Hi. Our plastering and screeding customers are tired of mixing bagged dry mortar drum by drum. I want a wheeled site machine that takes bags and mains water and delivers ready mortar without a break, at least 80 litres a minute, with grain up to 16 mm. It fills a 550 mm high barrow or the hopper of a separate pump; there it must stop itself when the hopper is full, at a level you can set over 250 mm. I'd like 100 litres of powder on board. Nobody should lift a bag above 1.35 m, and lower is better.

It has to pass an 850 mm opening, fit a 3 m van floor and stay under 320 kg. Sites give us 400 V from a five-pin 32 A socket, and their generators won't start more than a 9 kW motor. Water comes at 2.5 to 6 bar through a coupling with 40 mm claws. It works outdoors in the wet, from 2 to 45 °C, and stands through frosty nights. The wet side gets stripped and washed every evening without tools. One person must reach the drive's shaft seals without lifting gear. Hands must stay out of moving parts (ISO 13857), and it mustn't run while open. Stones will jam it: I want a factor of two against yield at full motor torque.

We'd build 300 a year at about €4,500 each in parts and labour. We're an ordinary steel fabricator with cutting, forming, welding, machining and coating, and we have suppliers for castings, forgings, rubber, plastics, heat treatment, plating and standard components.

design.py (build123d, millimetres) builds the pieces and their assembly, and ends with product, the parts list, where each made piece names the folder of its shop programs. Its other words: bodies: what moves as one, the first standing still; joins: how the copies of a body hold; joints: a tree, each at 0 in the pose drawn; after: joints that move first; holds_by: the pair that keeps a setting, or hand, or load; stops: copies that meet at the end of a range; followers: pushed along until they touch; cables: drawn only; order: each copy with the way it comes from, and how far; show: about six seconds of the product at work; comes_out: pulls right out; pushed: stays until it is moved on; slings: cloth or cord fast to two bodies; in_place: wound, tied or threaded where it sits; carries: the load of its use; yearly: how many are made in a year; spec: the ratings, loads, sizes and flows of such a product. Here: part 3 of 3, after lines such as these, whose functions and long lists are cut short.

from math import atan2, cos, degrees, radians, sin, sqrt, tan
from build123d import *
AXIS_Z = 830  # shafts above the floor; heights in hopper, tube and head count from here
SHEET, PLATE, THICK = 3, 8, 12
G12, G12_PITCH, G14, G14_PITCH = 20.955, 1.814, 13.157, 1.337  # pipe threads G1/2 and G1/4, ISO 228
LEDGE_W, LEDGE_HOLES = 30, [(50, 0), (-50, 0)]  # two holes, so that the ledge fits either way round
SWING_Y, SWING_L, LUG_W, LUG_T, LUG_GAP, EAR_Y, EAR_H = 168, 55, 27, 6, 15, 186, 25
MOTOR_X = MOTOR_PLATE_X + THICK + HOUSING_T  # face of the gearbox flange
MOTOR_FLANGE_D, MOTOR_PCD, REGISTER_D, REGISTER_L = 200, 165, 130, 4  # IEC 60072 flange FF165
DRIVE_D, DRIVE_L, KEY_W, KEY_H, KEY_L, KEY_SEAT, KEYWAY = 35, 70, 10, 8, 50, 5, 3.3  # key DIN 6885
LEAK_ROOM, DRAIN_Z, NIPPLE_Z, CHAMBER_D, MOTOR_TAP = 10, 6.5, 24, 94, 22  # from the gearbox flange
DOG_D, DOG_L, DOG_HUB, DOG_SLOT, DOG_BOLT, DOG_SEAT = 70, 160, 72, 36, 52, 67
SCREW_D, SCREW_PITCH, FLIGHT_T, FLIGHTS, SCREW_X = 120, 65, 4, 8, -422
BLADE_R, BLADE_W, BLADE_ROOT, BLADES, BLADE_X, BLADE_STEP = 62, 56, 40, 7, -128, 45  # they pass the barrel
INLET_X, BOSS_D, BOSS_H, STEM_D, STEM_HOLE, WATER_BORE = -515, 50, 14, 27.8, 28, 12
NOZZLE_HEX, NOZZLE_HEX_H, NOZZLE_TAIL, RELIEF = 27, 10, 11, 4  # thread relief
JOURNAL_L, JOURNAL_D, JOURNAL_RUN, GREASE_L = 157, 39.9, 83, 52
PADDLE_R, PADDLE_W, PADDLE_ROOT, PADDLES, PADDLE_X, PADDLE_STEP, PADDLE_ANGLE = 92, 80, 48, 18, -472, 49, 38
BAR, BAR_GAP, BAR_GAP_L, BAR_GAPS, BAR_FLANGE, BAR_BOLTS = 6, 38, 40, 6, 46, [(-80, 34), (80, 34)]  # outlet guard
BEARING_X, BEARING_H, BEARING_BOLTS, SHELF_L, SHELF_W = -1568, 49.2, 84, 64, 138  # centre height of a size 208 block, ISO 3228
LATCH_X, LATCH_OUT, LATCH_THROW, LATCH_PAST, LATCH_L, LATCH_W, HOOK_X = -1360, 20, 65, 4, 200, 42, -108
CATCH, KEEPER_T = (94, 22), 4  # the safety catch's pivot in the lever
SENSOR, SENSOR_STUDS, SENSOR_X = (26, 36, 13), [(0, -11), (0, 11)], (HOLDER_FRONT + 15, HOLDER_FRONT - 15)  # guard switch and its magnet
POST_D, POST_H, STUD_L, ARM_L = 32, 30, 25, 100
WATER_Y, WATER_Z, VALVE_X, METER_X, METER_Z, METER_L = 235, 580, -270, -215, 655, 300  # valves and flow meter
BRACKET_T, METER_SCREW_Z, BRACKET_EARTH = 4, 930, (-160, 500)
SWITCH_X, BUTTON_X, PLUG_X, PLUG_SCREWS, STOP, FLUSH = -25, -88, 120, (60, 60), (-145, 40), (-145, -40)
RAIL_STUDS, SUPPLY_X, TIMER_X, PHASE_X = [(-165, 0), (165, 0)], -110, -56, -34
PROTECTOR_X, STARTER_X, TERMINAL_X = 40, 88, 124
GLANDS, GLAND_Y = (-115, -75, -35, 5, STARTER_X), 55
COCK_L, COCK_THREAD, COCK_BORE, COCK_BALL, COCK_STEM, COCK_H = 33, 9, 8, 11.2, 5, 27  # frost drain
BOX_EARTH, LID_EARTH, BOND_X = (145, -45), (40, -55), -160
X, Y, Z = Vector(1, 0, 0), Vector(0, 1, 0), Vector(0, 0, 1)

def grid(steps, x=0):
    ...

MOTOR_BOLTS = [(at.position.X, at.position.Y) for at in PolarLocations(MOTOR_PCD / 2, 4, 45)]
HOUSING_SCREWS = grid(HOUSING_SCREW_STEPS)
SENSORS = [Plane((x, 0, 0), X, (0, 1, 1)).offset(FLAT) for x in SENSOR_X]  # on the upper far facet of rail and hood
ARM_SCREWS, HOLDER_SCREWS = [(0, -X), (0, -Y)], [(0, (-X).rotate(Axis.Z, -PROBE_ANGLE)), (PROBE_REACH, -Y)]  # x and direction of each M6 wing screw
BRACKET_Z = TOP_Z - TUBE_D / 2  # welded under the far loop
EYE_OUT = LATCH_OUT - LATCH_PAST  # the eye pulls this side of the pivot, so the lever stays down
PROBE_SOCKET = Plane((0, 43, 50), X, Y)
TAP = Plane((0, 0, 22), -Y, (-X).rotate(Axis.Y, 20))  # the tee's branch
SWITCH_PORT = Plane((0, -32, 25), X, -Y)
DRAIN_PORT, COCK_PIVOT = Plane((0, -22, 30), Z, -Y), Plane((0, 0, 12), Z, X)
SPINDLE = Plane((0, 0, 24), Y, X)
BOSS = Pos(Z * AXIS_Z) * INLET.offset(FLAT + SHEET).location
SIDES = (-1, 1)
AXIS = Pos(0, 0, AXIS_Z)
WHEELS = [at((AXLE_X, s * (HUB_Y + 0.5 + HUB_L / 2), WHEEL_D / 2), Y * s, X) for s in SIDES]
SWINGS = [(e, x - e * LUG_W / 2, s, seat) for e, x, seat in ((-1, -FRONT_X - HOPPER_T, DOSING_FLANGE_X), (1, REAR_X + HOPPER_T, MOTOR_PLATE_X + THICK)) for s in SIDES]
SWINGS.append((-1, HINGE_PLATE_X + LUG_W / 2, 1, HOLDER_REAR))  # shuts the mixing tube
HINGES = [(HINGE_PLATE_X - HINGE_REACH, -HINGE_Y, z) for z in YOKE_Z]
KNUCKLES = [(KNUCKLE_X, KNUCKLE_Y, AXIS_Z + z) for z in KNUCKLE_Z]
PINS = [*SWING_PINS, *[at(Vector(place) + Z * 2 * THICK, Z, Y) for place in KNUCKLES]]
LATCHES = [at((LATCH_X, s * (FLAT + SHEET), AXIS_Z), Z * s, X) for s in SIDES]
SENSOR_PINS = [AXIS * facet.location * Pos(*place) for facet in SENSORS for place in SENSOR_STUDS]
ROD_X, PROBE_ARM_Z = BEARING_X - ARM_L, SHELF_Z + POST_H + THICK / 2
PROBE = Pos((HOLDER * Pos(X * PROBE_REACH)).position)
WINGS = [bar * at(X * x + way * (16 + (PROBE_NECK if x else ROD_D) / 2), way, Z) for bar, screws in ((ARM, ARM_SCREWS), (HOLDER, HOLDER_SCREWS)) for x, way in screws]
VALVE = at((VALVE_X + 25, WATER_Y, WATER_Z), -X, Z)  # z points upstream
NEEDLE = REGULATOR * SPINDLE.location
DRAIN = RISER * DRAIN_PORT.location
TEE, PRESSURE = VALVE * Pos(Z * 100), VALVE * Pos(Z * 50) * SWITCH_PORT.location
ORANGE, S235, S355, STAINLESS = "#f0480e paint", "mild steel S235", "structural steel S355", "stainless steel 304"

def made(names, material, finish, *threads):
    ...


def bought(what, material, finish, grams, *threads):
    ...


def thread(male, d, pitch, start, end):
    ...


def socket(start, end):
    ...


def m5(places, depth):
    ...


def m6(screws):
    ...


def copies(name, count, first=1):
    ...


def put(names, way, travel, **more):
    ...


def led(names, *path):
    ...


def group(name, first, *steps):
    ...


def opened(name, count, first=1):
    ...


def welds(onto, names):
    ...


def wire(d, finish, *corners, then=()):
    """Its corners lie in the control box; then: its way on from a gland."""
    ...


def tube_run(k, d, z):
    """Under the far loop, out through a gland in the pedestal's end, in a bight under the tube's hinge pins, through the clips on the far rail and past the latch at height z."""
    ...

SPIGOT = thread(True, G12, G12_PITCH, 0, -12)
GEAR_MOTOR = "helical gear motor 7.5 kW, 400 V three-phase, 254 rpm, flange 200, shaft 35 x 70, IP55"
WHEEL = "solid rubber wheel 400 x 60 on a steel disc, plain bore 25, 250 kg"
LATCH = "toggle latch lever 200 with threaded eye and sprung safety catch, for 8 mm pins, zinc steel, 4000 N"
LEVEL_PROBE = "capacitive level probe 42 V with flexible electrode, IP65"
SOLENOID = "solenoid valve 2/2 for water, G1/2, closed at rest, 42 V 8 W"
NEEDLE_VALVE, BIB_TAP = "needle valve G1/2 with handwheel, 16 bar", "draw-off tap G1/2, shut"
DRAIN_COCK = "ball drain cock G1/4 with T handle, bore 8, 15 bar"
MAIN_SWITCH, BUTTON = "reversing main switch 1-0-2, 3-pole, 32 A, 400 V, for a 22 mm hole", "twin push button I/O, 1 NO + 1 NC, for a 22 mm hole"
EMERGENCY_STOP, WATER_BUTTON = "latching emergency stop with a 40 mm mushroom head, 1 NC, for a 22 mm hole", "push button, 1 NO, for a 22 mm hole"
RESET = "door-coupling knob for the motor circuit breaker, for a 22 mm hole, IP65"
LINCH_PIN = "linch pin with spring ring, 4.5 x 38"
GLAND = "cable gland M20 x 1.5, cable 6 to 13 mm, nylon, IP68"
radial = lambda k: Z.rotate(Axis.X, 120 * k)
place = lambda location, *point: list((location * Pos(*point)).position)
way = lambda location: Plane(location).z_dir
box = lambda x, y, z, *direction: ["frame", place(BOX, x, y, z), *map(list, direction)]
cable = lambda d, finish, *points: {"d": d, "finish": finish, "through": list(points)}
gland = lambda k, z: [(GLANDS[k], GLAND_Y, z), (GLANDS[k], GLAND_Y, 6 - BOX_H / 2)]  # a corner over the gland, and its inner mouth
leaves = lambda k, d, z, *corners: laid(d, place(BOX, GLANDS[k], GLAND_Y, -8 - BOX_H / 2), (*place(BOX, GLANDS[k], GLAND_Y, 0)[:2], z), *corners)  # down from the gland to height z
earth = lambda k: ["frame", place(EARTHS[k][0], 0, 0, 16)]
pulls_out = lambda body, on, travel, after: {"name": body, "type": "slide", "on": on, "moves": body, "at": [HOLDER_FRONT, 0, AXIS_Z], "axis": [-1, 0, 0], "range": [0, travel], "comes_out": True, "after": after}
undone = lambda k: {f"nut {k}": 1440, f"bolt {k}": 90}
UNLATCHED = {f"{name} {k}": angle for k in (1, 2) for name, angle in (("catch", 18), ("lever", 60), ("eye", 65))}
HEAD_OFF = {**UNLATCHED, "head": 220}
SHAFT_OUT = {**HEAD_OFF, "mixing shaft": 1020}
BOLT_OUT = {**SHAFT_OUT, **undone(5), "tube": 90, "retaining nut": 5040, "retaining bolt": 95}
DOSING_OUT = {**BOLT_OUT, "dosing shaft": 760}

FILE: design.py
DEVICES = ["Control supply-1", "Timer relay-1", "Phase relay-1", "Motor protector-1", "Motor starter-1", "Earth terminal-1"]
MOTOR_RUN = [*leaves(4, 12, 530, (250, 245, 580)), ["drive", [400, 215, 660]], ["drive", [560, 170, 860]], ["drive", [MOTOR_X + 298, 58, 965], [0, -1, 0]]]  # it bends beside the drive's hinge
GUARD_RUN = [*tube_run(2, 6, 872), ["holder", [-1290, 112, 895]], ["holder", place(AXIS * SENSORS[0].location, SENSOR[0] / 2, 0, 9), [-1, 0, 0]]]

PROBE_RUN = [*tube_run(1, 8, 785), ["head", [-1450, 190, 620]], ["probe", place(PROBE * PROBE_SOCKET.location, 0, 0, 48), [0, -1, 0]]]
PRESSURE_RUN = leaves(3, 6, 532, (-270, 130, 532), place(PRESSURE, 0, 0, 80), place(PRESSURE, 0, 0, 42))
VALVE_RUN = leaves(0, 8, 552, (GLANDS[0], WATER_Y + 90, 552), place(VALVE, -28, 90, 25), place(VALVE, 45, 90, 25), place(VALVE, 45, 32, 25))

product = {
    "name": "Horizontal continuous mortar mixer",
    "yearly": 300,
    "pieces": {
        **made("Brace, Axle, Axle lug, Axle spacer, Pedestal side, Pedestal end, Hopper trough, Hopper front, Hopper rear, Swing lug, "
               "Grille, Bag opener, Guard arm, Guard hoop, Dosing barrel, Flange handle, Hinge plate, Hinge block, Hinge yoke, "
               "Holder seat, Holder flange, Inlet ring, Near rail, Far rail, Latch lug, Latch keeper, Latch hook, Hood, Head wall, Head ring, Bearing shelf, "
               "Valve bracket, Meter lug, Box body, Box end, Box lip, Box lid, Drive knuckle", S235, ORANGE),
        **made("Near loop, Far loop, Hopper flange, Drive flange, Dosing flange, Head plate", S355, ORANGE),
        **made("Dosing core, Loosening blade, Screw flight, Drive stub, Mixing core, Paddle, Splash disc", S355, "grey paint"),
        **made("Grille ledge", S235, ORANGE, *[thread(False, 8, 1.25, (*p, 0), (*p, PLATE)) for p in LEDGE_HOLES]),
        **made("Motor plate", S235, ORANGE, *[thread(False, 10, 1.5, (*p, 0), (*p, THICK)) for p in HOUSING_SCREWS]),
        **made("Seal housing", S235, ORANGE, *[thread(False, 10, 1.5, (*p, 0), (*p, MOTOR_TAP)) for p in MOTOR_BOLTS], thread(False, 8, 1, *[(0, MOTOR_FLANGE_D / 2 - d, NIPPLE_Z) for d in (0, 10)])),
        **made("Outlet guard", S235, ORANGE, *[thread(False, 6, 1, (x, 0, z), (x, BAR, z)) for x, z in BAR_BOLTS]),
        **made("Inlet boss", S235, ORANGE, socket(0, BOSS_H)),
        **made("Probe post", S235, ORANGE, thread(True, 12, 1.75, POST_H + RELIEF, POST_H + STUD_L)),
        **made("Probe collar", S355, "zinc steel", *m6(ARM_SCREWS)),
        **made("Probe holder", S235, "zinc steel", *m6(HOLDER_SCREWS)),
        **made("Probe arm, Probe rod, Dog washer", S355, "zinc steel"),
        **made("Drive dog", "alloy steel 42CrMo4", "blackened steel"),
        **made("Journal", STAINLESS, "stainless steel", thread(False, 8, 1, JOURNAL_L, JOURNAL_L - 10)),
        **made("Rubber tube", "rubber NR", "black rubber"),
        **made("Flange gasket, Lid gasket", "foam", "black rubber"),  # closed-cell EPDM
        "Wheel disc": bought(WHEEL, "steel", "chrome", 3200),
        "Tyre": bought(WHEEL, "rubber", "black rubber", 3000),
        "Axle cap": bought("domed push-on cap for a 25 axle", "zinc steel", "chrome", 12),
        "Gear motor": bought(GEAR_MOTOR, "aluminium", ORANGE, 80000),
        "Gear motor shaft": bought(GEAR_MOTOR, "steel C45", "steel", 860, thread(False, 12, 1.75, DRIVE_L, DRIVE_L - 30)),
        "Key": bought("key DIN 6885 form A, 10 x 8 x 50", "steel C45", "bright steel", 30),
        "Shaft seal": bought("rotary shaft seal 70 x 90 x 10, type A, nbr", "rubber", "black rubber", 55),
        "Grease seal": bought("rotary shaft seal 70 x 100 x 10, type A, nbr", "rubber", "black rubber", 75),
        "Drive pin": bought("spring pin ISO 8752, 12 x 60", "spring steel", "oiled spring steel", 33),
        **{name: bought(f"clevis pin ISO2341 B {size}, zinc-plated", "free-cutting steel", "zinc steel", grams)
           for name, size, grams in (("Clevis pin", "12 x 35", 40), ("Hinge pin", "12 x 45", 49), ("Latch pin", "8 x 16", 10))},
        "Pin washer": bought("washer for clevis pins ISO 8738, 12", "zinc steel", "zinc steel", 9),
        "Split pin": bought("opened split pin ISO1234 3.2 x 20, in 12 mm pin, zinc-plated steel", "mild steel", "zinc steel", 1.4),
        "Latch split pin": bought("opened split pin ISO1234 2 x 16, in 8 mm pin, zinc-plated steel", "mild steel", "zinc steel", 0.4),
        "Grease nipple": bought("cone grease nipple DIN 71412, M8 x 1, stainless A2", STAINLESS, "stainless steel", 5, thread(True, 8, 1, 0, -5.5)),
        "Bearing block": bought("tapped-base block with a flanged polymer bush, bore 40", "cast iron", "grey paint", 1700,
                                *[thread(False, 12, 1.75, (s * BEARING_BOLTS / 2, BEARING_H, 0), (s * BEARING_BOLTS / 2, BEARING_H - 21, 0)) for s in SIDES]),
        "Swing bolt": bought("eye bolt DIN 444 B M12 x 55", "zinc steel", "zinc steel", 75, thread(True, 12, 1.75, SWING_L, 22)),
        "Collar nut": bought("collar nut DIN 6331 M12", "zinc steel", "zinc steel", 35, thread(False, 12, 1.75, 0, 18)),
        "Ring nut": bought("ring nut DIN 582 M12", "zinc steel", "zinc steel", 160, thread(False, 12, 1.75, 0, 13)),
        "Wing screw": bought("wing screw M6 x 16, DIN 316, zinc steel", "steel", "zinc steel", 16, thread(True, 6, 1, 0, -16)),
        "Linch pin": bought(LINCH_PIN, "zinc steel", "zinc steel", 8),
        "Linch ring": bought(LINCH_PIN, "spring steel", "zinc steel", 2),
        "Latch lever": bought(LATCH, "zinc steel", "zinc steel", 380),
        "Latch eye": bought(LATCH, "zinc steel", "zinc steel", 200),
        "Latch catch": bought(LATCH, "zinc steel", "zinc steel", 30),
        "Guard switch": bought("coded magnetic safety switch 42 V, 2 contacts, opens at 15 mm, IP67", "PA6-GF30", "black plastic", 40),
        "Guard magnet": bought("coded actuator magnet for the safety switch", "PA6-GF30", "black plastic", 20),
        "Probe plug": bought("circular cable plug M12 A, 4 pins, straight, IP67", "pa6", "black plastic", 25, thread(False, 12, 1, 1, 10)),
        "Probe head": bought(LEVEL_PROBE, "aluminium", ORANGE, 600, thread(True, 12, 1, *[PROBE_SOCKET.offset(z).origin for z in (1, 9)])),
        "Probe neck": bought(LEVEL_PROBE, "aluminium", "grey paint", 200),
        "Probe lead": bought(LEVEL_PROBE, "rubber", "black rubber", 60),
        "Water inlet": bought("claw coupling, 40 mm claws, G1/2 male", "brass", "brass", 110, SPIGOT),
        "Water tee": bought("branch tee G1/2", "brass", "brass", 120, SPIGOT, socket(44, 30), socket(TAP.offset(45).origin, TAP.offset(31).origin)),
        "Tap": bought(BIB_TAP, "brass", "brass", 280, SPIGOT),
        "Tap handle": bought(BIB_TAP, "pa6", "black plastic", 10),
        "Pressure reducer": bought("pressure reducer G1/2 with strainer and gauge, 16 bar", "brass", "#4a4028 plastic", 800, SPIGOT, socket(50, 36),
                                   thread(False, G14, G14_PITCH, SWITCH_PORT.origin, SWITCH_PORT.offset(-12).origin)),
        "Pressure switch": bought("water pressure switch G1/4, 42 V, opens under 1 bar, IP65", "brass", "black plastic", 70, thread(True, G14, G14_PITCH, 0, -9)),
        "Water nozzle": bought("hexagon double nipple G1/2", STAINLESS, "stainless steel", 70, thread(True, G12, G12_PITCH, 0, -NOZZLE_TAIL),
                               thread(True, G12, G12_PITCH, NOZZLE_HEX_H, NOZZLE_HEX_H + NOZZLE_TAIL)),
        "Solenoid valve": bought(SOLENOID, "brass", "brass", 400, socket(0, 14), socket(50, 36),
                                 *[thread(False, 5, 0.8, (BRACKET_Z - WATER_Z, 0, z), (BRACKET_Z - WATER_Z + 9.5, 0, z)) for z in (12, 38)]),
        "Solenoid coil": bought(SOLENOID, "pa6", "black plastic", 150),
        "Water elbow": bought("elbow G1/2, male and female, with a G1/4 drain port", "brass", "brass", 125, SPIGOT, socket((25, 0, 30), (12, 0, 30)),
                              thread(False, G14, G14_PITCH, DRAIN_PORT.origin, DRAIN_PORT.offset(-10).origin)),
        "Drain cock": bought(DRAIN_COCK, "brass", "nickel", 62, thread(True, G14, G14_PITCH, 0, -COCK_THREAD)),
        "Drain handle": bought(DRAIN_COCK, "aluminium", "red paint", 7),
        "Needle valve": bought(NEEDLE_VALVE, "brass", "brass", 220, SPIGOT, socket(50, 36), thread(False, 14, 1.5, SPINDLE.offset(25).origin, SPINDLE.offset(45).origin)),
        "Needle": bought(NEEDLE_VALVE, "brass", "black plastic", 80, thread(True, 14, 1.5, 22, 86)),
        "Flow meter": bought("float flow meter 150 to 1500 l/h, G1/2, 10 bar, with an M5 brass insert", "PVC", "clear", 350, SPIGOT, socket(METER_L, METER_L - 14),
                             thread(False, 5, 0.8, *[(x, 0, METER_SCREW_Z - METER_Z) for x in (-20, -10)])),
        "Claw coupling": bought("pair of claw couplings, 40 mm claws, G1/2 female", "brass", "brass", 220, socket(0, 14), socket(52, 38)),
        "Hose elbow": bought("hose elbow G1/2 with crimp ferrule, hose 13", STAINLESS, "stainless steel", 130, SPIGOT),
        "Water hose": bought("water hose 13 x 4, 20 bar", "rubber EPDM", "black rubber", 220),
        "Mounting rail": bought("top-hat rail EN 60715, 35 x 7.5, 350 long", "zinc steel", "zinc steel", 115),
        "Motor protector": bought("motor circuit breaker 11 to 16 A, against short circuit and overload, rail clip", "PA6-GF30 V0", "grey plastic", 350),
        "Motor starter": bought("contactor 7.5 kW, 18 A, coil 42 V, with an auxiliary contact, rail clip", "PA6-GF30 V0", "grey plastic", 400),
        "Timer relay": bought("self-holding timer relay 42 V, rail clip", "PA6-GF30 V0", "grey plastic", 80),
        "Control supply": bought("control transformer 400 V to 42 V, 50 W, fused on both sides, rail clip", "steel", "grey plastic", 1300),
        "Phase relay": bought("phase-sequence relay 400 V, rail clip", "PA6-GF30 V0", "grey plastic", 80),
        "Earth terminal": bought("earth terminal block, 4 clamps of 6 mm2, rail clip", "PA6-GF30 V0", "green plastic", 50),
        **{name: bought(unit, "PA6-GF30 V0", "grey plastic", grams, thread(True, 22, 1.5, 2, 12)) for name, unit, grams in (
            ("Main switch", MAIN_SWITCH, 200), ("Start-stop button", BUTTON, 50), ("Reset coupling", RESET, 40), ("Emergency stop", EMERGENCY_STOP, 35), ("Water button", WATER_BUTTON, 35))},
        **{name: bought(unit, "pa6", f"{colour} plastic", grams, thread(False, 22, 1.5, 0, 11)) for name, unit, colour, grams in (
            ("Main switch knob", MAIN_SWITCH, "red", 30), ("Start-stop button head", BUTTON, "green", 15), ("Reset knob", RESET, "black", 30),
            ("Emergency stop head", EMERGENCY_STOP, "red", 14), ("Water button head", WATER_BUTTON, "blue", 6))},
        "Mains inlet": bought("panel inlet IEC 60309, 5 pins, 32 A, 400 V", "PA6-GF30 V0", "red plastic", 220, *m5(grid(PLUG_SCREWS), 12)),
        "Cable gland": bought(GLAND, "pa6", "black plastic", 13, thread(True, 20, 1.5, 0, -9)),
        "Cable clip": bought("rubber-lined cable clip 12 x 15 for M6, zinc steel", "zinc steel", "zinc steel", 12),
        "Gland nut": bought("gland lock nut M20 x 1.5", "pa6", "black plastic", 2, thread(False, 20, 1.5, 0, 6)),
        **{name: {"bought": size} for name, size in {
            "Outlet bolt": "ISO4017 M6x12, thread lock", "Grille bolt": "ISO4017 M8x16, thread lock", "Motor bolt": "ISO4017 M10x30, thread lock", "Dog screw": "ISO4762 M12x30, thread lock",
            "Retaining bolt": "ISO4017 M10x90", "Retaining nut": "ISO7040 M10", "Guard stud": "STUD M4x25", "Guard nut": "ISO10511 M4", "Bearing bolt": "ISO4017 M12x25, thread lock",
            "Housing screw": "ISO4762 M10x30, thread lock", "Lid standoff": "STANDOFF M5x6"}.items()},
        **{f"{name} {piece}": {"bought": size} for name in ("Box", "Earth", "Rail", "Clip") for piece, size in (("stud", "STUD M6x16"), ("nut", "ISO7040 M6"))},
        **{f"{name} screw": {"bought": f"ISO7045 M5x{length} A2, thread lock", "finish": "stainless steel"} for name, length in (("Valve", 12), ("Meter", 12), ("Inlet", 12), ("Lid", 8))},
    },
    "bodies": {
        "frame": ["Near loop-1"],
        "drive": ["Motor plate-1", *copies("Drive knuckle", 2, 3), *copies("Guard arm", 2), "Guard hoop-1", "Seal housing-1", "Shaft seal-1", "Grease seal-1", "Grease nipple-2",
                  "Flange gasket-1", "Gear motor-1", *copies("Motor bolt", 4), *copies("Housing screw", 4)],
        "dog": ["Gear motor shaft-1", "Key-1", "Drive dog-1", "Dog washer-1", "Dog screw-1"],
        "retaining bolt": ["Retaining bolt-1"], "retaining nut": ["Retaining nut-1"],
        "dosing shaft": ["Dosing core-1", *copies("Drive pin", 2), *copies("Loosening blade", BLADES), *copies("Screw flight", FLIGHTS)],
        "mixing shaft": ["Drive stub-1", "Mixing core-1", *copies("Paddle", PADDLES), "Journal-1", "Splash disc-1", "Grease nipple-1"],
        "holder": ["Holder flange-1", *copies("Hinge yoke", 2), "Near rail-1", "Far rail-1", "Inlet ring-1", "Inlet boss-1", "Water nozzle-1", "Claw coupling-1", "Hose elbow-1",
                   *copies("Latch lug", 4), *copies("Latch keeper", 2), *copies("Latch pin", 4), *copies("Latch split pin", 4), "Guard switch-1", *copies("Guard stud", 2), *copies("Guard nut", 2),
                   *copies("Clip stud", 3), *copies("Cable clip", 3), *copies("Clip nut", 3)],
        "rubber": ["Rubber tube-1"],
        "head": ["Hood-1", "Head plate-1", "Head wall-1", "Head ring-1", "Outlet guard-1", *copies("Outlet bolt", 2), "Bearing shelf-1", "Bearing block-1", *copies("Bearing bolt", 2),
                 *copies("Latch hook", 2), "Guard magnet-1", *copies("Guard stud", 2, 3), *copies("Guard nut", 2, 3), "Probe post-1", "Probe arm-1", "Probe collar-1", "Ring nut-1"],
        "probe": ["Probe rod-1", "Linch pin-1", "Linch ring-1", "Probe holder-1", *copies("Wing screw", 2, 3), "Probe head-1", "Probe neck-1", "Probe lead-1", "Probe plug-1"],
        "needle": ["Needle-1"], "drain": ["Drain handle-1"],
        **{f"{body} {k}": [f"{name}-{k}" for name in names] for k in (1, 2)
           for body, names in (("wheel", ["Wheel disc", "Tyre"]), ("lever", ["Latch lever"]), ("eye", ["Latch eye"]), ("catch", ["Latch catch"]), ("wing", ["Wing screw"]))},
        **{f"{body} {k}": [f"{name}-{k}"] for k in (3, 4, 5) for body, name in (("bolt", "Swing bolt"), ("nut", "Collar nut"))},
    },
    "joins": [  # MIG welds; loops and hoop are also butt-welded where they close
        *[join for k, loop in ((1, "Near loop-1"), (2, "Far loop-1")) for join in (
            *welds(loop, f"Brace-1, Axle lug-{k}, Pedestal side-{k}"), *welds(f"Axle lug-{k}", f"Axle-1, Axle spacer-{k}"),
            *welds(f"Pedestal side-{k}", "Pedestal end-1, Pedestal end-2, Hopper trough-1"), *welds(f"Box lip-{k}", f"Box body-1, Box end-{k}"),
            *welds(f"Guard arm-{k}", "Motor plate-1, Guard hoop-1"), *welds(f"Hinge yoke-{k}", "Holder flange-1, Near rail-1, Far rail-1"),
            [f"Axle cap-{k}", "Axle-1", "press"], [f"Hose elbow-{k}", "Water hose-1", "crimp"])],  # the cap grips by a toothed washer inside it
        *welds("Hopper trough-1", "Hopper front-1, Hopper rear-1, Hopper flange-1, Drive flange-1, Grille ledge-1, Grille ledge-2, Meter lug-1"),
        *welds("Hopper flange-1", ["Hopper front-1", *copies("Swing lug", 4)]), *welds("Drive flange-1", ["Hopper rear-1", *copies("Swing lug", 4, 5), *copies("Drive knuckle", 2)]),
        *welds("Motor plate-1", copies("Drive knuckle", 2, 3)), *welds("Far loop-1", "Valve bracket-1"), *welds("Grille-1", "Bag opener-1"),
        *welds("Dosing core-1", [*copies("Loosening blade", BLADES), *copies("Screw flight", FLIGHTS)]),
        *welds("Mixing core-1", ["Drive stub-1", "Journal-1", *copies("Paddle", PADDLES - 1, 2)]), *welds("Drive stub-1", "Paddle-1"), *welds("Journal-1", "Splash disc-1"),
        *welds("Dosing barrel-1", "Dosing flange-1, Hinge plate-1"), *welds("Dosing flange-1", "Flange handle-1"),
        *welds("Hinge plate-1", ["Holder seat-1", *copies("Hinge block", 2)]), *welds("Holder seat-1", copies("Swing lug", 2, 9)), *welds("Inlet ring-1", "Holder flange-1, Inlet boss-1"),
        *welds("Near rail-1", "Far rail-1, Holder flange-1, Inlet boss-1, Latch lug-1, Latch lug-2, Latch keeper-1"), *welds("Far rail-1", "Holder flange-1, Latch lug-3, Latch lug-4, Latch keeper-2"),
        *welds("Hood-1", "Head plate-1, Head wall-1, Latch hook-1, Latch hook-2"), *welds("Head wall-1", "Head ring-1"), *welds("Bearing shelf-1", "Head plate-1, Probe post-1"),
        *welds("Probe arm-1", "Probe collar-1"),
        *welds("Box body-1", copies("Box end", 2)), *[[name, "Box body-1", "press"] for name in ["Earth stud-1", "Earth stud-3", *copies("Box stud", 4), *copies("Rail stud", 2), *copies("Lid standoff", 6)]],
        ["Earth stud-2", "Box lid-1", "press"], ["Earth stud-4", "Valve bracket-1", "press"], *[[name, "Mounting rail-1", "snap"] for name in DEVICES],
        *[[name, "Far rail-1", "press"] for name in copies("Clip stud", 3)],
        *[[name, "Far rail-1" if k < 2 else "Hood-1", "press"] for k, name in enumerate(copies("Guard stud", 4))], ["Lid gasket-1", "Box lid-1", "glue"],  # the gasket is self-adhesive
        *[[*pair, "linked"] for pair in zip(copies("Split pin", 9), [*copies("Clevis pin", 7), *copies("Hinge pin", 2)])],  # each hangs in its cross hole between its eye and its opened legs
        *[[name, "Seal housing-1", "press"] for name in ("Shaft seal-1", "Grease seal-1")],
        *[[name, "Dosing core-1", "press"] for name in copies("Drive pin", 2)],
    ],
    "joints": [
        {"name": "drive", "type": "hinge", "on": "frame", "moves": "drive", "at": list(KNUCKLES[0]), "axis": [0, 0, 1], "range": [0, 90],
         "after": {**DOSING_OUT, **undone(3), **undone(4)}, "holds_by": ["Collar nut-3", "Motor plate-1"]},
        {"name": "tube", "type": "hinge", "on": "frame", "moves": "holder", "at": list(HINGES[0]), "axis": [0, 0, 1], "range": [0, 90],
         "after": {**SHAFT_OUT, **undone(5)}, "holds_by": ["Collar nut-5", "Holder flange-1"]},
        {"name": "mix", "type": "hinge", "on": "drive", "moves": "dog", "at": [0, 0, AXIS_Z], "axis": [1, 0, 0]},
        {"name": "retaining bolt", "type": "slide", "on": "dog", "moves": "retaining bolt", "at": [MOTOR_X - DOG_L + DOG_BOLT, 0, AXIS_Z], "axis": [0, 0, 1], "range": [0, 95], "comes_out": True,
         "after": {"retaining nut": 5040}},
        {"name": "retaining nut", "type": "screw", "on": "retaining bolt", "moves": "retaining nut", "at": [MOTOR_X - DOG_L + DOG_BOLT, 0, AXIS_Z - DOG_D / 2], "axis": [0, 0, -1], "pitch": 1.5,
         "range": [0, 5040], "comes_out": True},
        pulls_out("dosing shaft", "dog", 760, BOLT_OUT), pulls_out("mixing shaft", "dosing shaft", 1020, HEAD_OFF), pulls_out("rubber", "holder", 880, SHAFT_OUT),
        {**pulls_out("head", "holder", 220, UNLATCHED), "holds_by": ["Latch eye-1", "Latch hook-1"]},
        {"name": "probe", "type": "slide", "on": "head", "moves": "probe", "at": [ROD_X, 0, PROBE_ARM_Z], "axis": [0, 0, -1], "range": [-34, 249],
         "after": {"wing 1": 180, "wing 2": 180}, "holds_by": ["Wing screw-1", "Probe rod-1"]},
        {"name": "water", "type": "screw", "on": "frame", "moves": "needle", "at": place(NEEDLE, 0, 0, 35), "axis": [0, -1, 0], "pitch": 1.5, "range": [0, 3600]},
        {"name": "drain", "type": "hinge", "on": "frame", "moves": "drain", "at": place(DRAIN * COCK_PIVOT.location, 0, 0, 0), "axis": [1, 0, 0], "range": [0, 90]},
        *[joint for k, latch in enumerate(LATCHES, 1) for joint in (
            {"name": f"wheel {k}", "type": "hinge", "on": "frame", "moves": f"wheel {k}", "at": place(WHEELS[k - 1], 0, 0, 0), "axis": [0, 1, 0]},
            {"name": f"lever {k}", "type": "hinge", "on": "holder", "moves": f"lever {k}", "at": place(latch, 0, LATCH_OUT, 0), "axis": list(way(latch)), "range": [0, 104],
             "after": {f"catch {k}": 18}, "holds_by": [f"Latch eye-{k}", f"Latch hook-{k}"]},
            {"name": f"catch {k}", "type": "hinge", "on": f"lever {k}", "moves": f"catch {k}", "at": place(latch, *CATCH, 0), "axis": list(-way(latch)), "range": [0, 18]},
            {"name": f"eye {k}", "type": "hinge", "on": f"lever {k}", "moves": f"eye {k}", "at": place(latch, LATCH_THROW, EYE_OUT, 0), "axis": list(-way(latch)), "range": [0, 150]},
            {"name": f"wing {k}", "type": "screw", "on": "head", "moves": f"wing {k}", "at": place(WINGS[k - 1], 0, 0, 0), "axis": list(way(WINGS[k - 1])), "pitch": 1, "range": [0, 3960], "comes_out": True})],

        *[joint for k, (e, x, s, seat) in enumerate(SWINGS[2:], 3) for joint in (
            {"name": f"bolt {k}", "type": "hinge", "on": "frame", "moves": f"bolt {k}", "at": [x, s * SWING_Y, AXIS_Z], "axis": [0, 0, e * s], "range": [0, 230 if k == 5 else 184], "after": {f"nut {k}": 1440}},
            {"name": f"nut {k}", "type": "screw", "on": f"bolt {k}", "moves": f"nut {k}", "at": [seat, s * SWING_Y, AXIS_Z], "axis": [e, 0, 0], "pitch": 1.75, "range": [0, 5400], "comes_out": True})],
    ],
    "slings": [["Water hose-1", "frame", "holder"]],  # the hose is fast to both, and bends as the holder swings
    "stops": [{"joint": "probe", "at": 249, "between": ["Linch ring-1", "Probe collar-1"]}],
    "followers": [{"joint": f"eye {k}", "between": [f"Latch eye-{k}", f"Latch hook-{k}"], "pushed": True} for k in (1, 2)],
    "order": [
        group("hopper", "Hopper trough-1", put("Hopper front-1", -X, 150), put("Hopper rear-1", X, 100), put("Grille ledge-1, Grille ledge-2", Z, 40), put("Meter lug-1", Y, 200),
              put("Hopper flange-1", -X, 150), put("Drive flange-1", X, 100), put([f"Swing lug-{k}" for k in (1, 2, 5, 6)], -Y, 250), put([f"Swing lug-{k}" for k in (3, 4, 7, 8)], Y, 250),
              put(copies("Drive knuckle", 2), Y, 100)),
        group("stand", "Near loop-1", put("Brace-1", Y, 100), put("Far loop-1", Y, 100), put("Axle lug-1, Axle lug-2", -Z, 250), put("Axle-1", -Y, 760),
              put("Axle spacer-1", -Y, 130), put("Axle spacer-2", Y, 130), put("Valve bracket-1", Y, 200),
              put("Pedestal side-1, Pedestal side-2", Z, 100), put("Pedestal end-1", -X, 200), put("Pedestal end-2", X, 300), put("@hopper", Z, 150)),
        {"put": ["@stand"]},
        put(copies("Cable gland", 2, 6), -X, 20), put(copies("Gland nut", 2, 6), X, 20), put("Earth stud-4", -Y, 25), put("Earth nut-4", Y, 25), put("Wheel disc-1, Tyre-1", -Y, 100), put("Wheel disc-2, Tyre-2", Y, 100), put("Axle cap-1", -Y, 30), put("Axle cap-2", Y, 30),
        put("Swing bolt-1, Swing bolt-3", -Y, 250), put("Swing bolt-2, Swing bolt-4", Y, 250), *[led(f"Clevis pin-{k}", way(PINS[k - 1]) * 45, Y * 250 * (-1) ** k) for k in (1, 2, 3, 4)], opened("Split pin", 4),
        group("motor frame", "Motor plate-1", put(copies("Drive knuckle", 2, 3), Y, 100), put(copies("Guard arm", 2), X, 30), put("Guard hoop-1", X, 40)),
        group("gear motor", "Gear motor-1, Gear motor shaft-1", put("Key-1", -Y, 120)),
        group("seal unit", "Seal housing-1", put("Shaft seal-1", X, 60), put("Grease seal-1", X, 30), put("Grease nipple-2", Z, 20)),
        group("drive", "@motor frame", put("@seal unit", X, 650), put(copies("Housing screw", 4), X, 50), put("@gear motor", X, 750), *[put(name, X, 35) for name in copies("Motor bolt", 4)],
              put("Drive dog-1", -X, 90), put("Dog washer-1", -X, 100), put("Dog screw-1", -X, 130), put("Flange gasket-1", -X, 130)),
        put("@drive", X, 200), put(copies("Clevis pin", 2, 6), Z, 45), put(copies("Pin washer", 2), -Z, 15), opened("Split pin", 2, 6), put(copies("Collar nut", 2, 3), X, 40),
        group("dosing tube", "Dosing barrel-1", put("Dosing flange-1", X, 40), put("Flange handle-1", Z, 50), put("Hinge plate-1", -X, 60), put("Holder seat-1", -X, 30), put(copies("Swing lug", 2, 9), Y, 80),
              put(copies("Hinge block", 2), -X, 30), put("Flange gasket-2", X, 30)),
        put("@dosing tube", -X, 280), *[led(f"Collar nut-{k}", X * -30, Y * 200 * s) for k, s in enumerate(SIDES, 1)], put("Flange gasket-3", -X, 120), put("Swing bolt-5", Y, 250), put("Clevis pin-5", Z, 45), opened("Split pin", 1, 5),
        group("dosing shaft", "Dosing core-1", *[put(f"Screw flight-{k + 1}", Z * (-1) ** k, 80) for k in range(FLIGHTS)],
              *[put(copies("Loosening blade", BLADES)[k::3], radial(k), 60) for k in range(3)], put(copies("Drive pin", 2), -Y, 70)),
        put("@dosing shaft", -X, 760), put("Retaining bolt-1", Z, 110), led("Retaining nut-1", Z * -22, Y * 16, (0, 32, 14), (0, 22, 43), Z * 400),
        group("holder", "Holder flange-1", put("Inlet ring-1", -X, 30), put("Near rail-1", -Y, 130), put("Far rail-1", Y, 130), put("Hinge yoke-1", Z, 30), put("Hinge yoke-2", -Z, 30), put("Inlet boss-1", way(BOSS), 40),
              put([*copies("Latch lug", 2), "Latch keeper-1"], -Y, 40), put([*copies("Latch lug", 2, 3), "Latch keeper-2"], Y, 40), put(copies("Guard stud", 2), -way(SENSOR_PINS[0]), 30),
              put(copies("Clip stud", 3), -Y, 25)),
        put("@holder", -X, 120), put(copies("Hinge pin", 2), Z, 50), put(copies("Pin washer", 2, 3), -Z, 15), opened("Split pin", 2, 8), put("Collar nut-5", -X, 40), put("Rubber tube-1", -X, 880), put("Water nozzle-1", way(BOSS), 30),
        group("mixing shaft", "Mixing core-1", put("Drive stub-1", X, 60), put("Journal-1", -X, 60), put("Splash disc-1", -X, 120),
              *[put(copies("Paddle", PADDLES)[k::3], radial(k), 90) for k in range(3)], put("Grease nipple-1", -X, 20)),
        put("@mixing shaft", -X, 1020),
        group("head spigot", "Head wall-1", put("Head ring-1", X, 20)),
        group("outlet head", "Hood-1", put(copies("Guard stud", 2, 3), -way(SENSOR_PINS[0]), 30), put("@head spigot", X, 40), put("Head plate-1", -X, 50), put("Latch hook-1", -Y, 40), put("Latch hook-2", Y, 40),
              put("Bearing shelf-1", -X, 30), put("Probe post-1", Z, 30), put("Bearing block-1", -X, 70), put(copies("Bearing bolt", 2), Z, 35), put("Outlet guard-1", -Z, 60), put(copies("Outlet bolt", 2), X, 20)),
        put("@outlet head", -X, 280), put("Guard switch-1, Guard magnet-1", way(SENSOR_PINS[0]), 30), put(copies("Guard nut", 4), way(SENSOR_PINS[0]), 20),
        put(copies("Cable clip", 3), Y, 20), put(copies("Clip nut", 3), Y, 20),
        *[led(f"Latch lever-{k}, Latch eye-{k}, Latch catch-{k}", X * -8, Y * 50 * s) for k, s in enumerate(SIDES, 1)],
        put("Latch pin-2, Latch pin-3", Z, 25), put("Latch pin-1, Latch pin-4", -Z, 25), opened("Latch split pin", 4),
        group("probe bracket", "Probe arm-1", put("Probe collar-1", -X, 30)), put("@probe bracket", Z, 40), put("Ring nut-1", Z, 30),
        group("level probe", "Probe head-1, Probe neck-1, Probe lead-1", put("Probe holder-1", -Z, 220), put("Probe rod-1", Z, 200), *[put(f"Wing screw-{k + 1}", way(WINGS[k]), 25) for k in (2, 3)]),
        put("@level probe", -Z, 680), *[put(f"Wing screw-{k + 1}", way(WINGS[k]), 25) for k in (0, 1)], put("Linch pin-1", -X, 45), opened("Linch ring", 1), put("Probe plug-1", Y, 20),
        group("guard grille", "Grille-1", put("Bag opener-1", Z, 20)), put("@guard grille", Z, 40), put(copies("Grille bolt", 2), Z, 40),
        group("manifold", "Solenoid valve-1, Solenoid coil-1", put("Pressure reducer-1", -X, 30), put("Pressure switch-1", -Y, 20), put("Water tee-1", -X, 30), put("Water inlet-1", -X, 30),
              put("Tap-1, Tap handle-1", way(TEE * TAP.location), 30), put("Water elbow-1", X, 30), put("Drain cock-1, Drain handle-1", Y, 20),
              put("Needle valve-1, Needle-1", Z, 30), put("Flow meter-1", Z, 30), put("Hose elbow-2", Z, 30)),
        put("@manifold", Y, 200), put(copies("Valve screw", 2), -Z, 20), put("Meter screw-1", -X, 20),
        put("Claw coupling-1", way(BOSS), 30), put("Hose elbow-1", way(BOSS), 30), {"put": ["Water hose-1"], "in_place": "threaded"},  # the hose is crimped to its elbows beforehand
        group("control box", "Box body-1", put("Box end-1", -X, 20), put("Box end-2", X, 20), put(copies("Box lip", 2), Y, 20),
              *[led(", ".join(copies("Lid standoff", 6)[k::2]), Y * -10, Z * -30 * s, Y * 30) for k, s in enumerate(SIDES)],
              put(copies("Box stud", 4), Y, 25), put("Earth stud-1, Rail stud-1, Rail stud-2", -Y, 25), put("Earth stud-3", Z, 25), put("Earth nut-1", Y, 25), put("Earth nut-3", -Z, 25),
              put(copies("Cable gland", 5), -Z, 20), led(", ".join(copies("Gland nut", 5)), Z * 30, Y * 100), put("Mounting rail-1", Y, 140), put(copies("Rail nut", 2), Y, 25), put(DEVICES, Y, 140)),
        put("@control box", Y, 250), put(copies("Box nut", 4), -Y, 20),
        group("box front", "Box lid-1", put("Earth stud-2", Y, 25), put("Earth nut-2", -Y, 25), put("Main switch-1, Start-stop button-1, Reset coupling-1, Emergency stop-1, Water button-1", -Y, 20),
              put("Main switch knob-1, Start-stop button head-1, Reset knob-1, Emergency stop head-1, Water button head-1, Mains inlet-1", Y, 45), put(copies("Inlet screw", 4), -Y, 20), put("Lid gasket-1", -Y, 80)),
        put("@box front", Y, 90), put(copies("Lid screw", 6), Y, 20),
    ],
    "cables": [
        # 400 V: inlet, main switch, protector, starter, motor. The control supply hangs behind the protector, so a trip also shuts the water and ends the run
        wire(9, "black rubber", (PLUG_X + 10, 106, 10), (PLUG_X + 10, 74, 10), (PLUG_X + 10, 74, 74), (SWITCH_X, 105, 74), (SWITCH_X, 105, 29)),
        wire(9, "black rubber", (SWITCH_X, 90, -29), (SWITCH_X, 90, -80), (PROTECTOR_X, 90, -80), (PROTECTOR_X, 90, -48)),
        wire(9, "black rubber", (PROTECTOR_X - 8, 60, 48), (PROTECTOR_X - 8, 60, 80), (STARTER_X + 8, 60, 80), (STARTER_X + 8, 60, 42)),
        cable(12, "black rubber", box(STARTER_X, GLAND_Y, -42, -Z), *MOTOR_RUN),
        wire(5, "black rubber", (PROTECTOR_X - 12, 45, 48), (PROTECTOR_X - 12, 45, 68), (PHASE_X, 45, 68), (PHASE_X, 45, 45)),
        cable(5, "black rubber", box(PROTECTOR_X - 12, 75, 48, Z), box(-30, 75, 70), box(SUPPLY_X + 30, 70, 45, -Z)),
        # earth: inlet to the terminal block, and from there one wire each to motor, box and lid; box to frame
        cable(4, "green plastic", box(PLUG_X + 10, 106, -15, -Y), box(TERMINAL_X + 5, 47, -15, -Y)),
        wire(4, "green plastic", (TERMINAL_X - 5, 30, -30), (TERMINAL_X - 5, 30, -52), *gland(4, -76), then=MOTOR_RUN),
        wire(4, "green plastic", (TERMINAL_X + 6, 16, -30), (TERMINAL_X + 6, 16, BOX_EARTH[1]), (BOX_EARTH[0], 16, BOX_EARTH[1])),
        cable(4, "green plastic", box(TERMINAL_X - 5, 47, -15, Y), box(120, 90, -64), earth(1)),
        cable(4, "green plastic", earth(2), ["frame", [BOND_X, 300, 570]], earth(3)),
        # 42 V: supply, emergency stop, guard switch, phase relay, pressure switch, I/O button, self-holding timer relay, probe, starter's coil and back.
        # All that lies ahead of the timer relay drops it, so only the I button starts the machine again
        wire(5, "red plastic", (SUPPLY_X - 20, 50, 45), (SUPPLY_X - 20, 50, 80), (STOP[0], 105, 80), (STOP[0], 105, STOP[1] + 19)),
        wire(6, "black rubber", (STOP[0] + 13, 105, STOP[1] - 19), (STOP[0] + 13, 105, 10), (-117, 105, -12), (-117, 105, -66), *gland(2, -66), then=GUARD_RUN),
        cable(4, "red plastic", box(PHASE_X, GLAND_Y, -45, -Z), *GUARD_RUN),  # its return core
        wire(6, "black rubber", (PHASE_X + 4, 40, -45), (PHASE_X + 4, 40, -58), *gland(3, -80), then=PRESSURE_RUN),
        wire(4, "red plastic", (BUTTON_X, 110, -20), (BUTTON_X, 110, -50), (-40, 72, -54), *gland(3, -62), then=PRESSURE_RUN),  # its return core
        wire(5, "red plastic", (BUTTON_X, 110, 20), (BUTTON_X, 110, 80), (TIMER_X, 50, 80), (TIMER_X, 50, 45)),
        wire(8, "black rubber", (TIMER_X - 4, GLAND_Y, -45), (TIMER_X - 4, GLAND_Y, -57), *gland(1, -83), then=PROBE_RUN),
        cable(5, "red plastic", box(TIMER_X, 30, 45, Z), box(10, 35, 76), box(STARTER_X, 35, 42, -Z)),
        cable(5, "red plastic", box(SUPPLY_X, 20, 45, Z), box(-10, 20, 80), box(STARTER_X, 20, 42, -Z)),
        # The starter switches the solenoid; the water button bridges that contact, to wet the tube and set the flow without dosing
        wire(8, "black rubber", (STARTER_X - 12, 25, -42), (STARTER_X - 12, 25, -72), (-80, 25, -65), *gland(0, -65), then=VALVE_RUN),
        cable(5, "red plastic", box(STOP[0] - 10, 105, STOP[1] - 19, -Z), box(FLUSH[0] - 10, 105, FLUSH[1] + 19, -Z)),
        wire(5, "red plastic", (FLUSH[0], 105, FLUSH[1] - 19), (FLUSH[0], 105, -82), (STARTER_X - 12, 105, -82), (STARTER_X - 12, 85, -60), (STARTER_X - 12, 85, -42)),
    ],
    "carries": [{"on": ["Grille-1"], "newtons": 400}, {"on": ["Hopper trough-1"], "newtons": 1500}],
    "spec": {"size": [None, 770, None], "grams": 255000, "volts": 400, "watts": 7500, "ip": 44, "rpm": 254, "use": "outdoor, wet", "celsius": [2, 45],
             "loads": [{"joint": "mix", "newton_metres": 282}, {"in": "Water hose-1", "bar": 6}], "mates": [["Water nozzle-1", "G1/2"]],
             "flows": [{"of": "water", "bar": 2.5, "in": place(TEE, 0, 0, 70), "out": place(BOSS, 0, 0, -10), "open": {"water": 0}, "shut": {"water": 3600}, "bore": 10}]},
    "show": [{"move": {"wing 1": 180, "wing 2": 180}, "seconds": 0.3}, {"move": {"probe": 150}, "seconds": 0.6}, {"move": {"wing 1": 0, "wing 2": 0}, "seconds": 0.3},
             {"move": {"mix": 1440}, "seconds": 3, "steady": True}, {"move": {"catch 1": 18, "catch 2": 18}, "seconds": 0.2}, {"move": {"lever 1": 60, "lever 2": 60}, "seconds": 0.5},
             {"move": {"eye 1": 65, "eye 2": 65}, "seconds": 0.3}, {"move": {"head": 200}, "seconds": 1}],
}
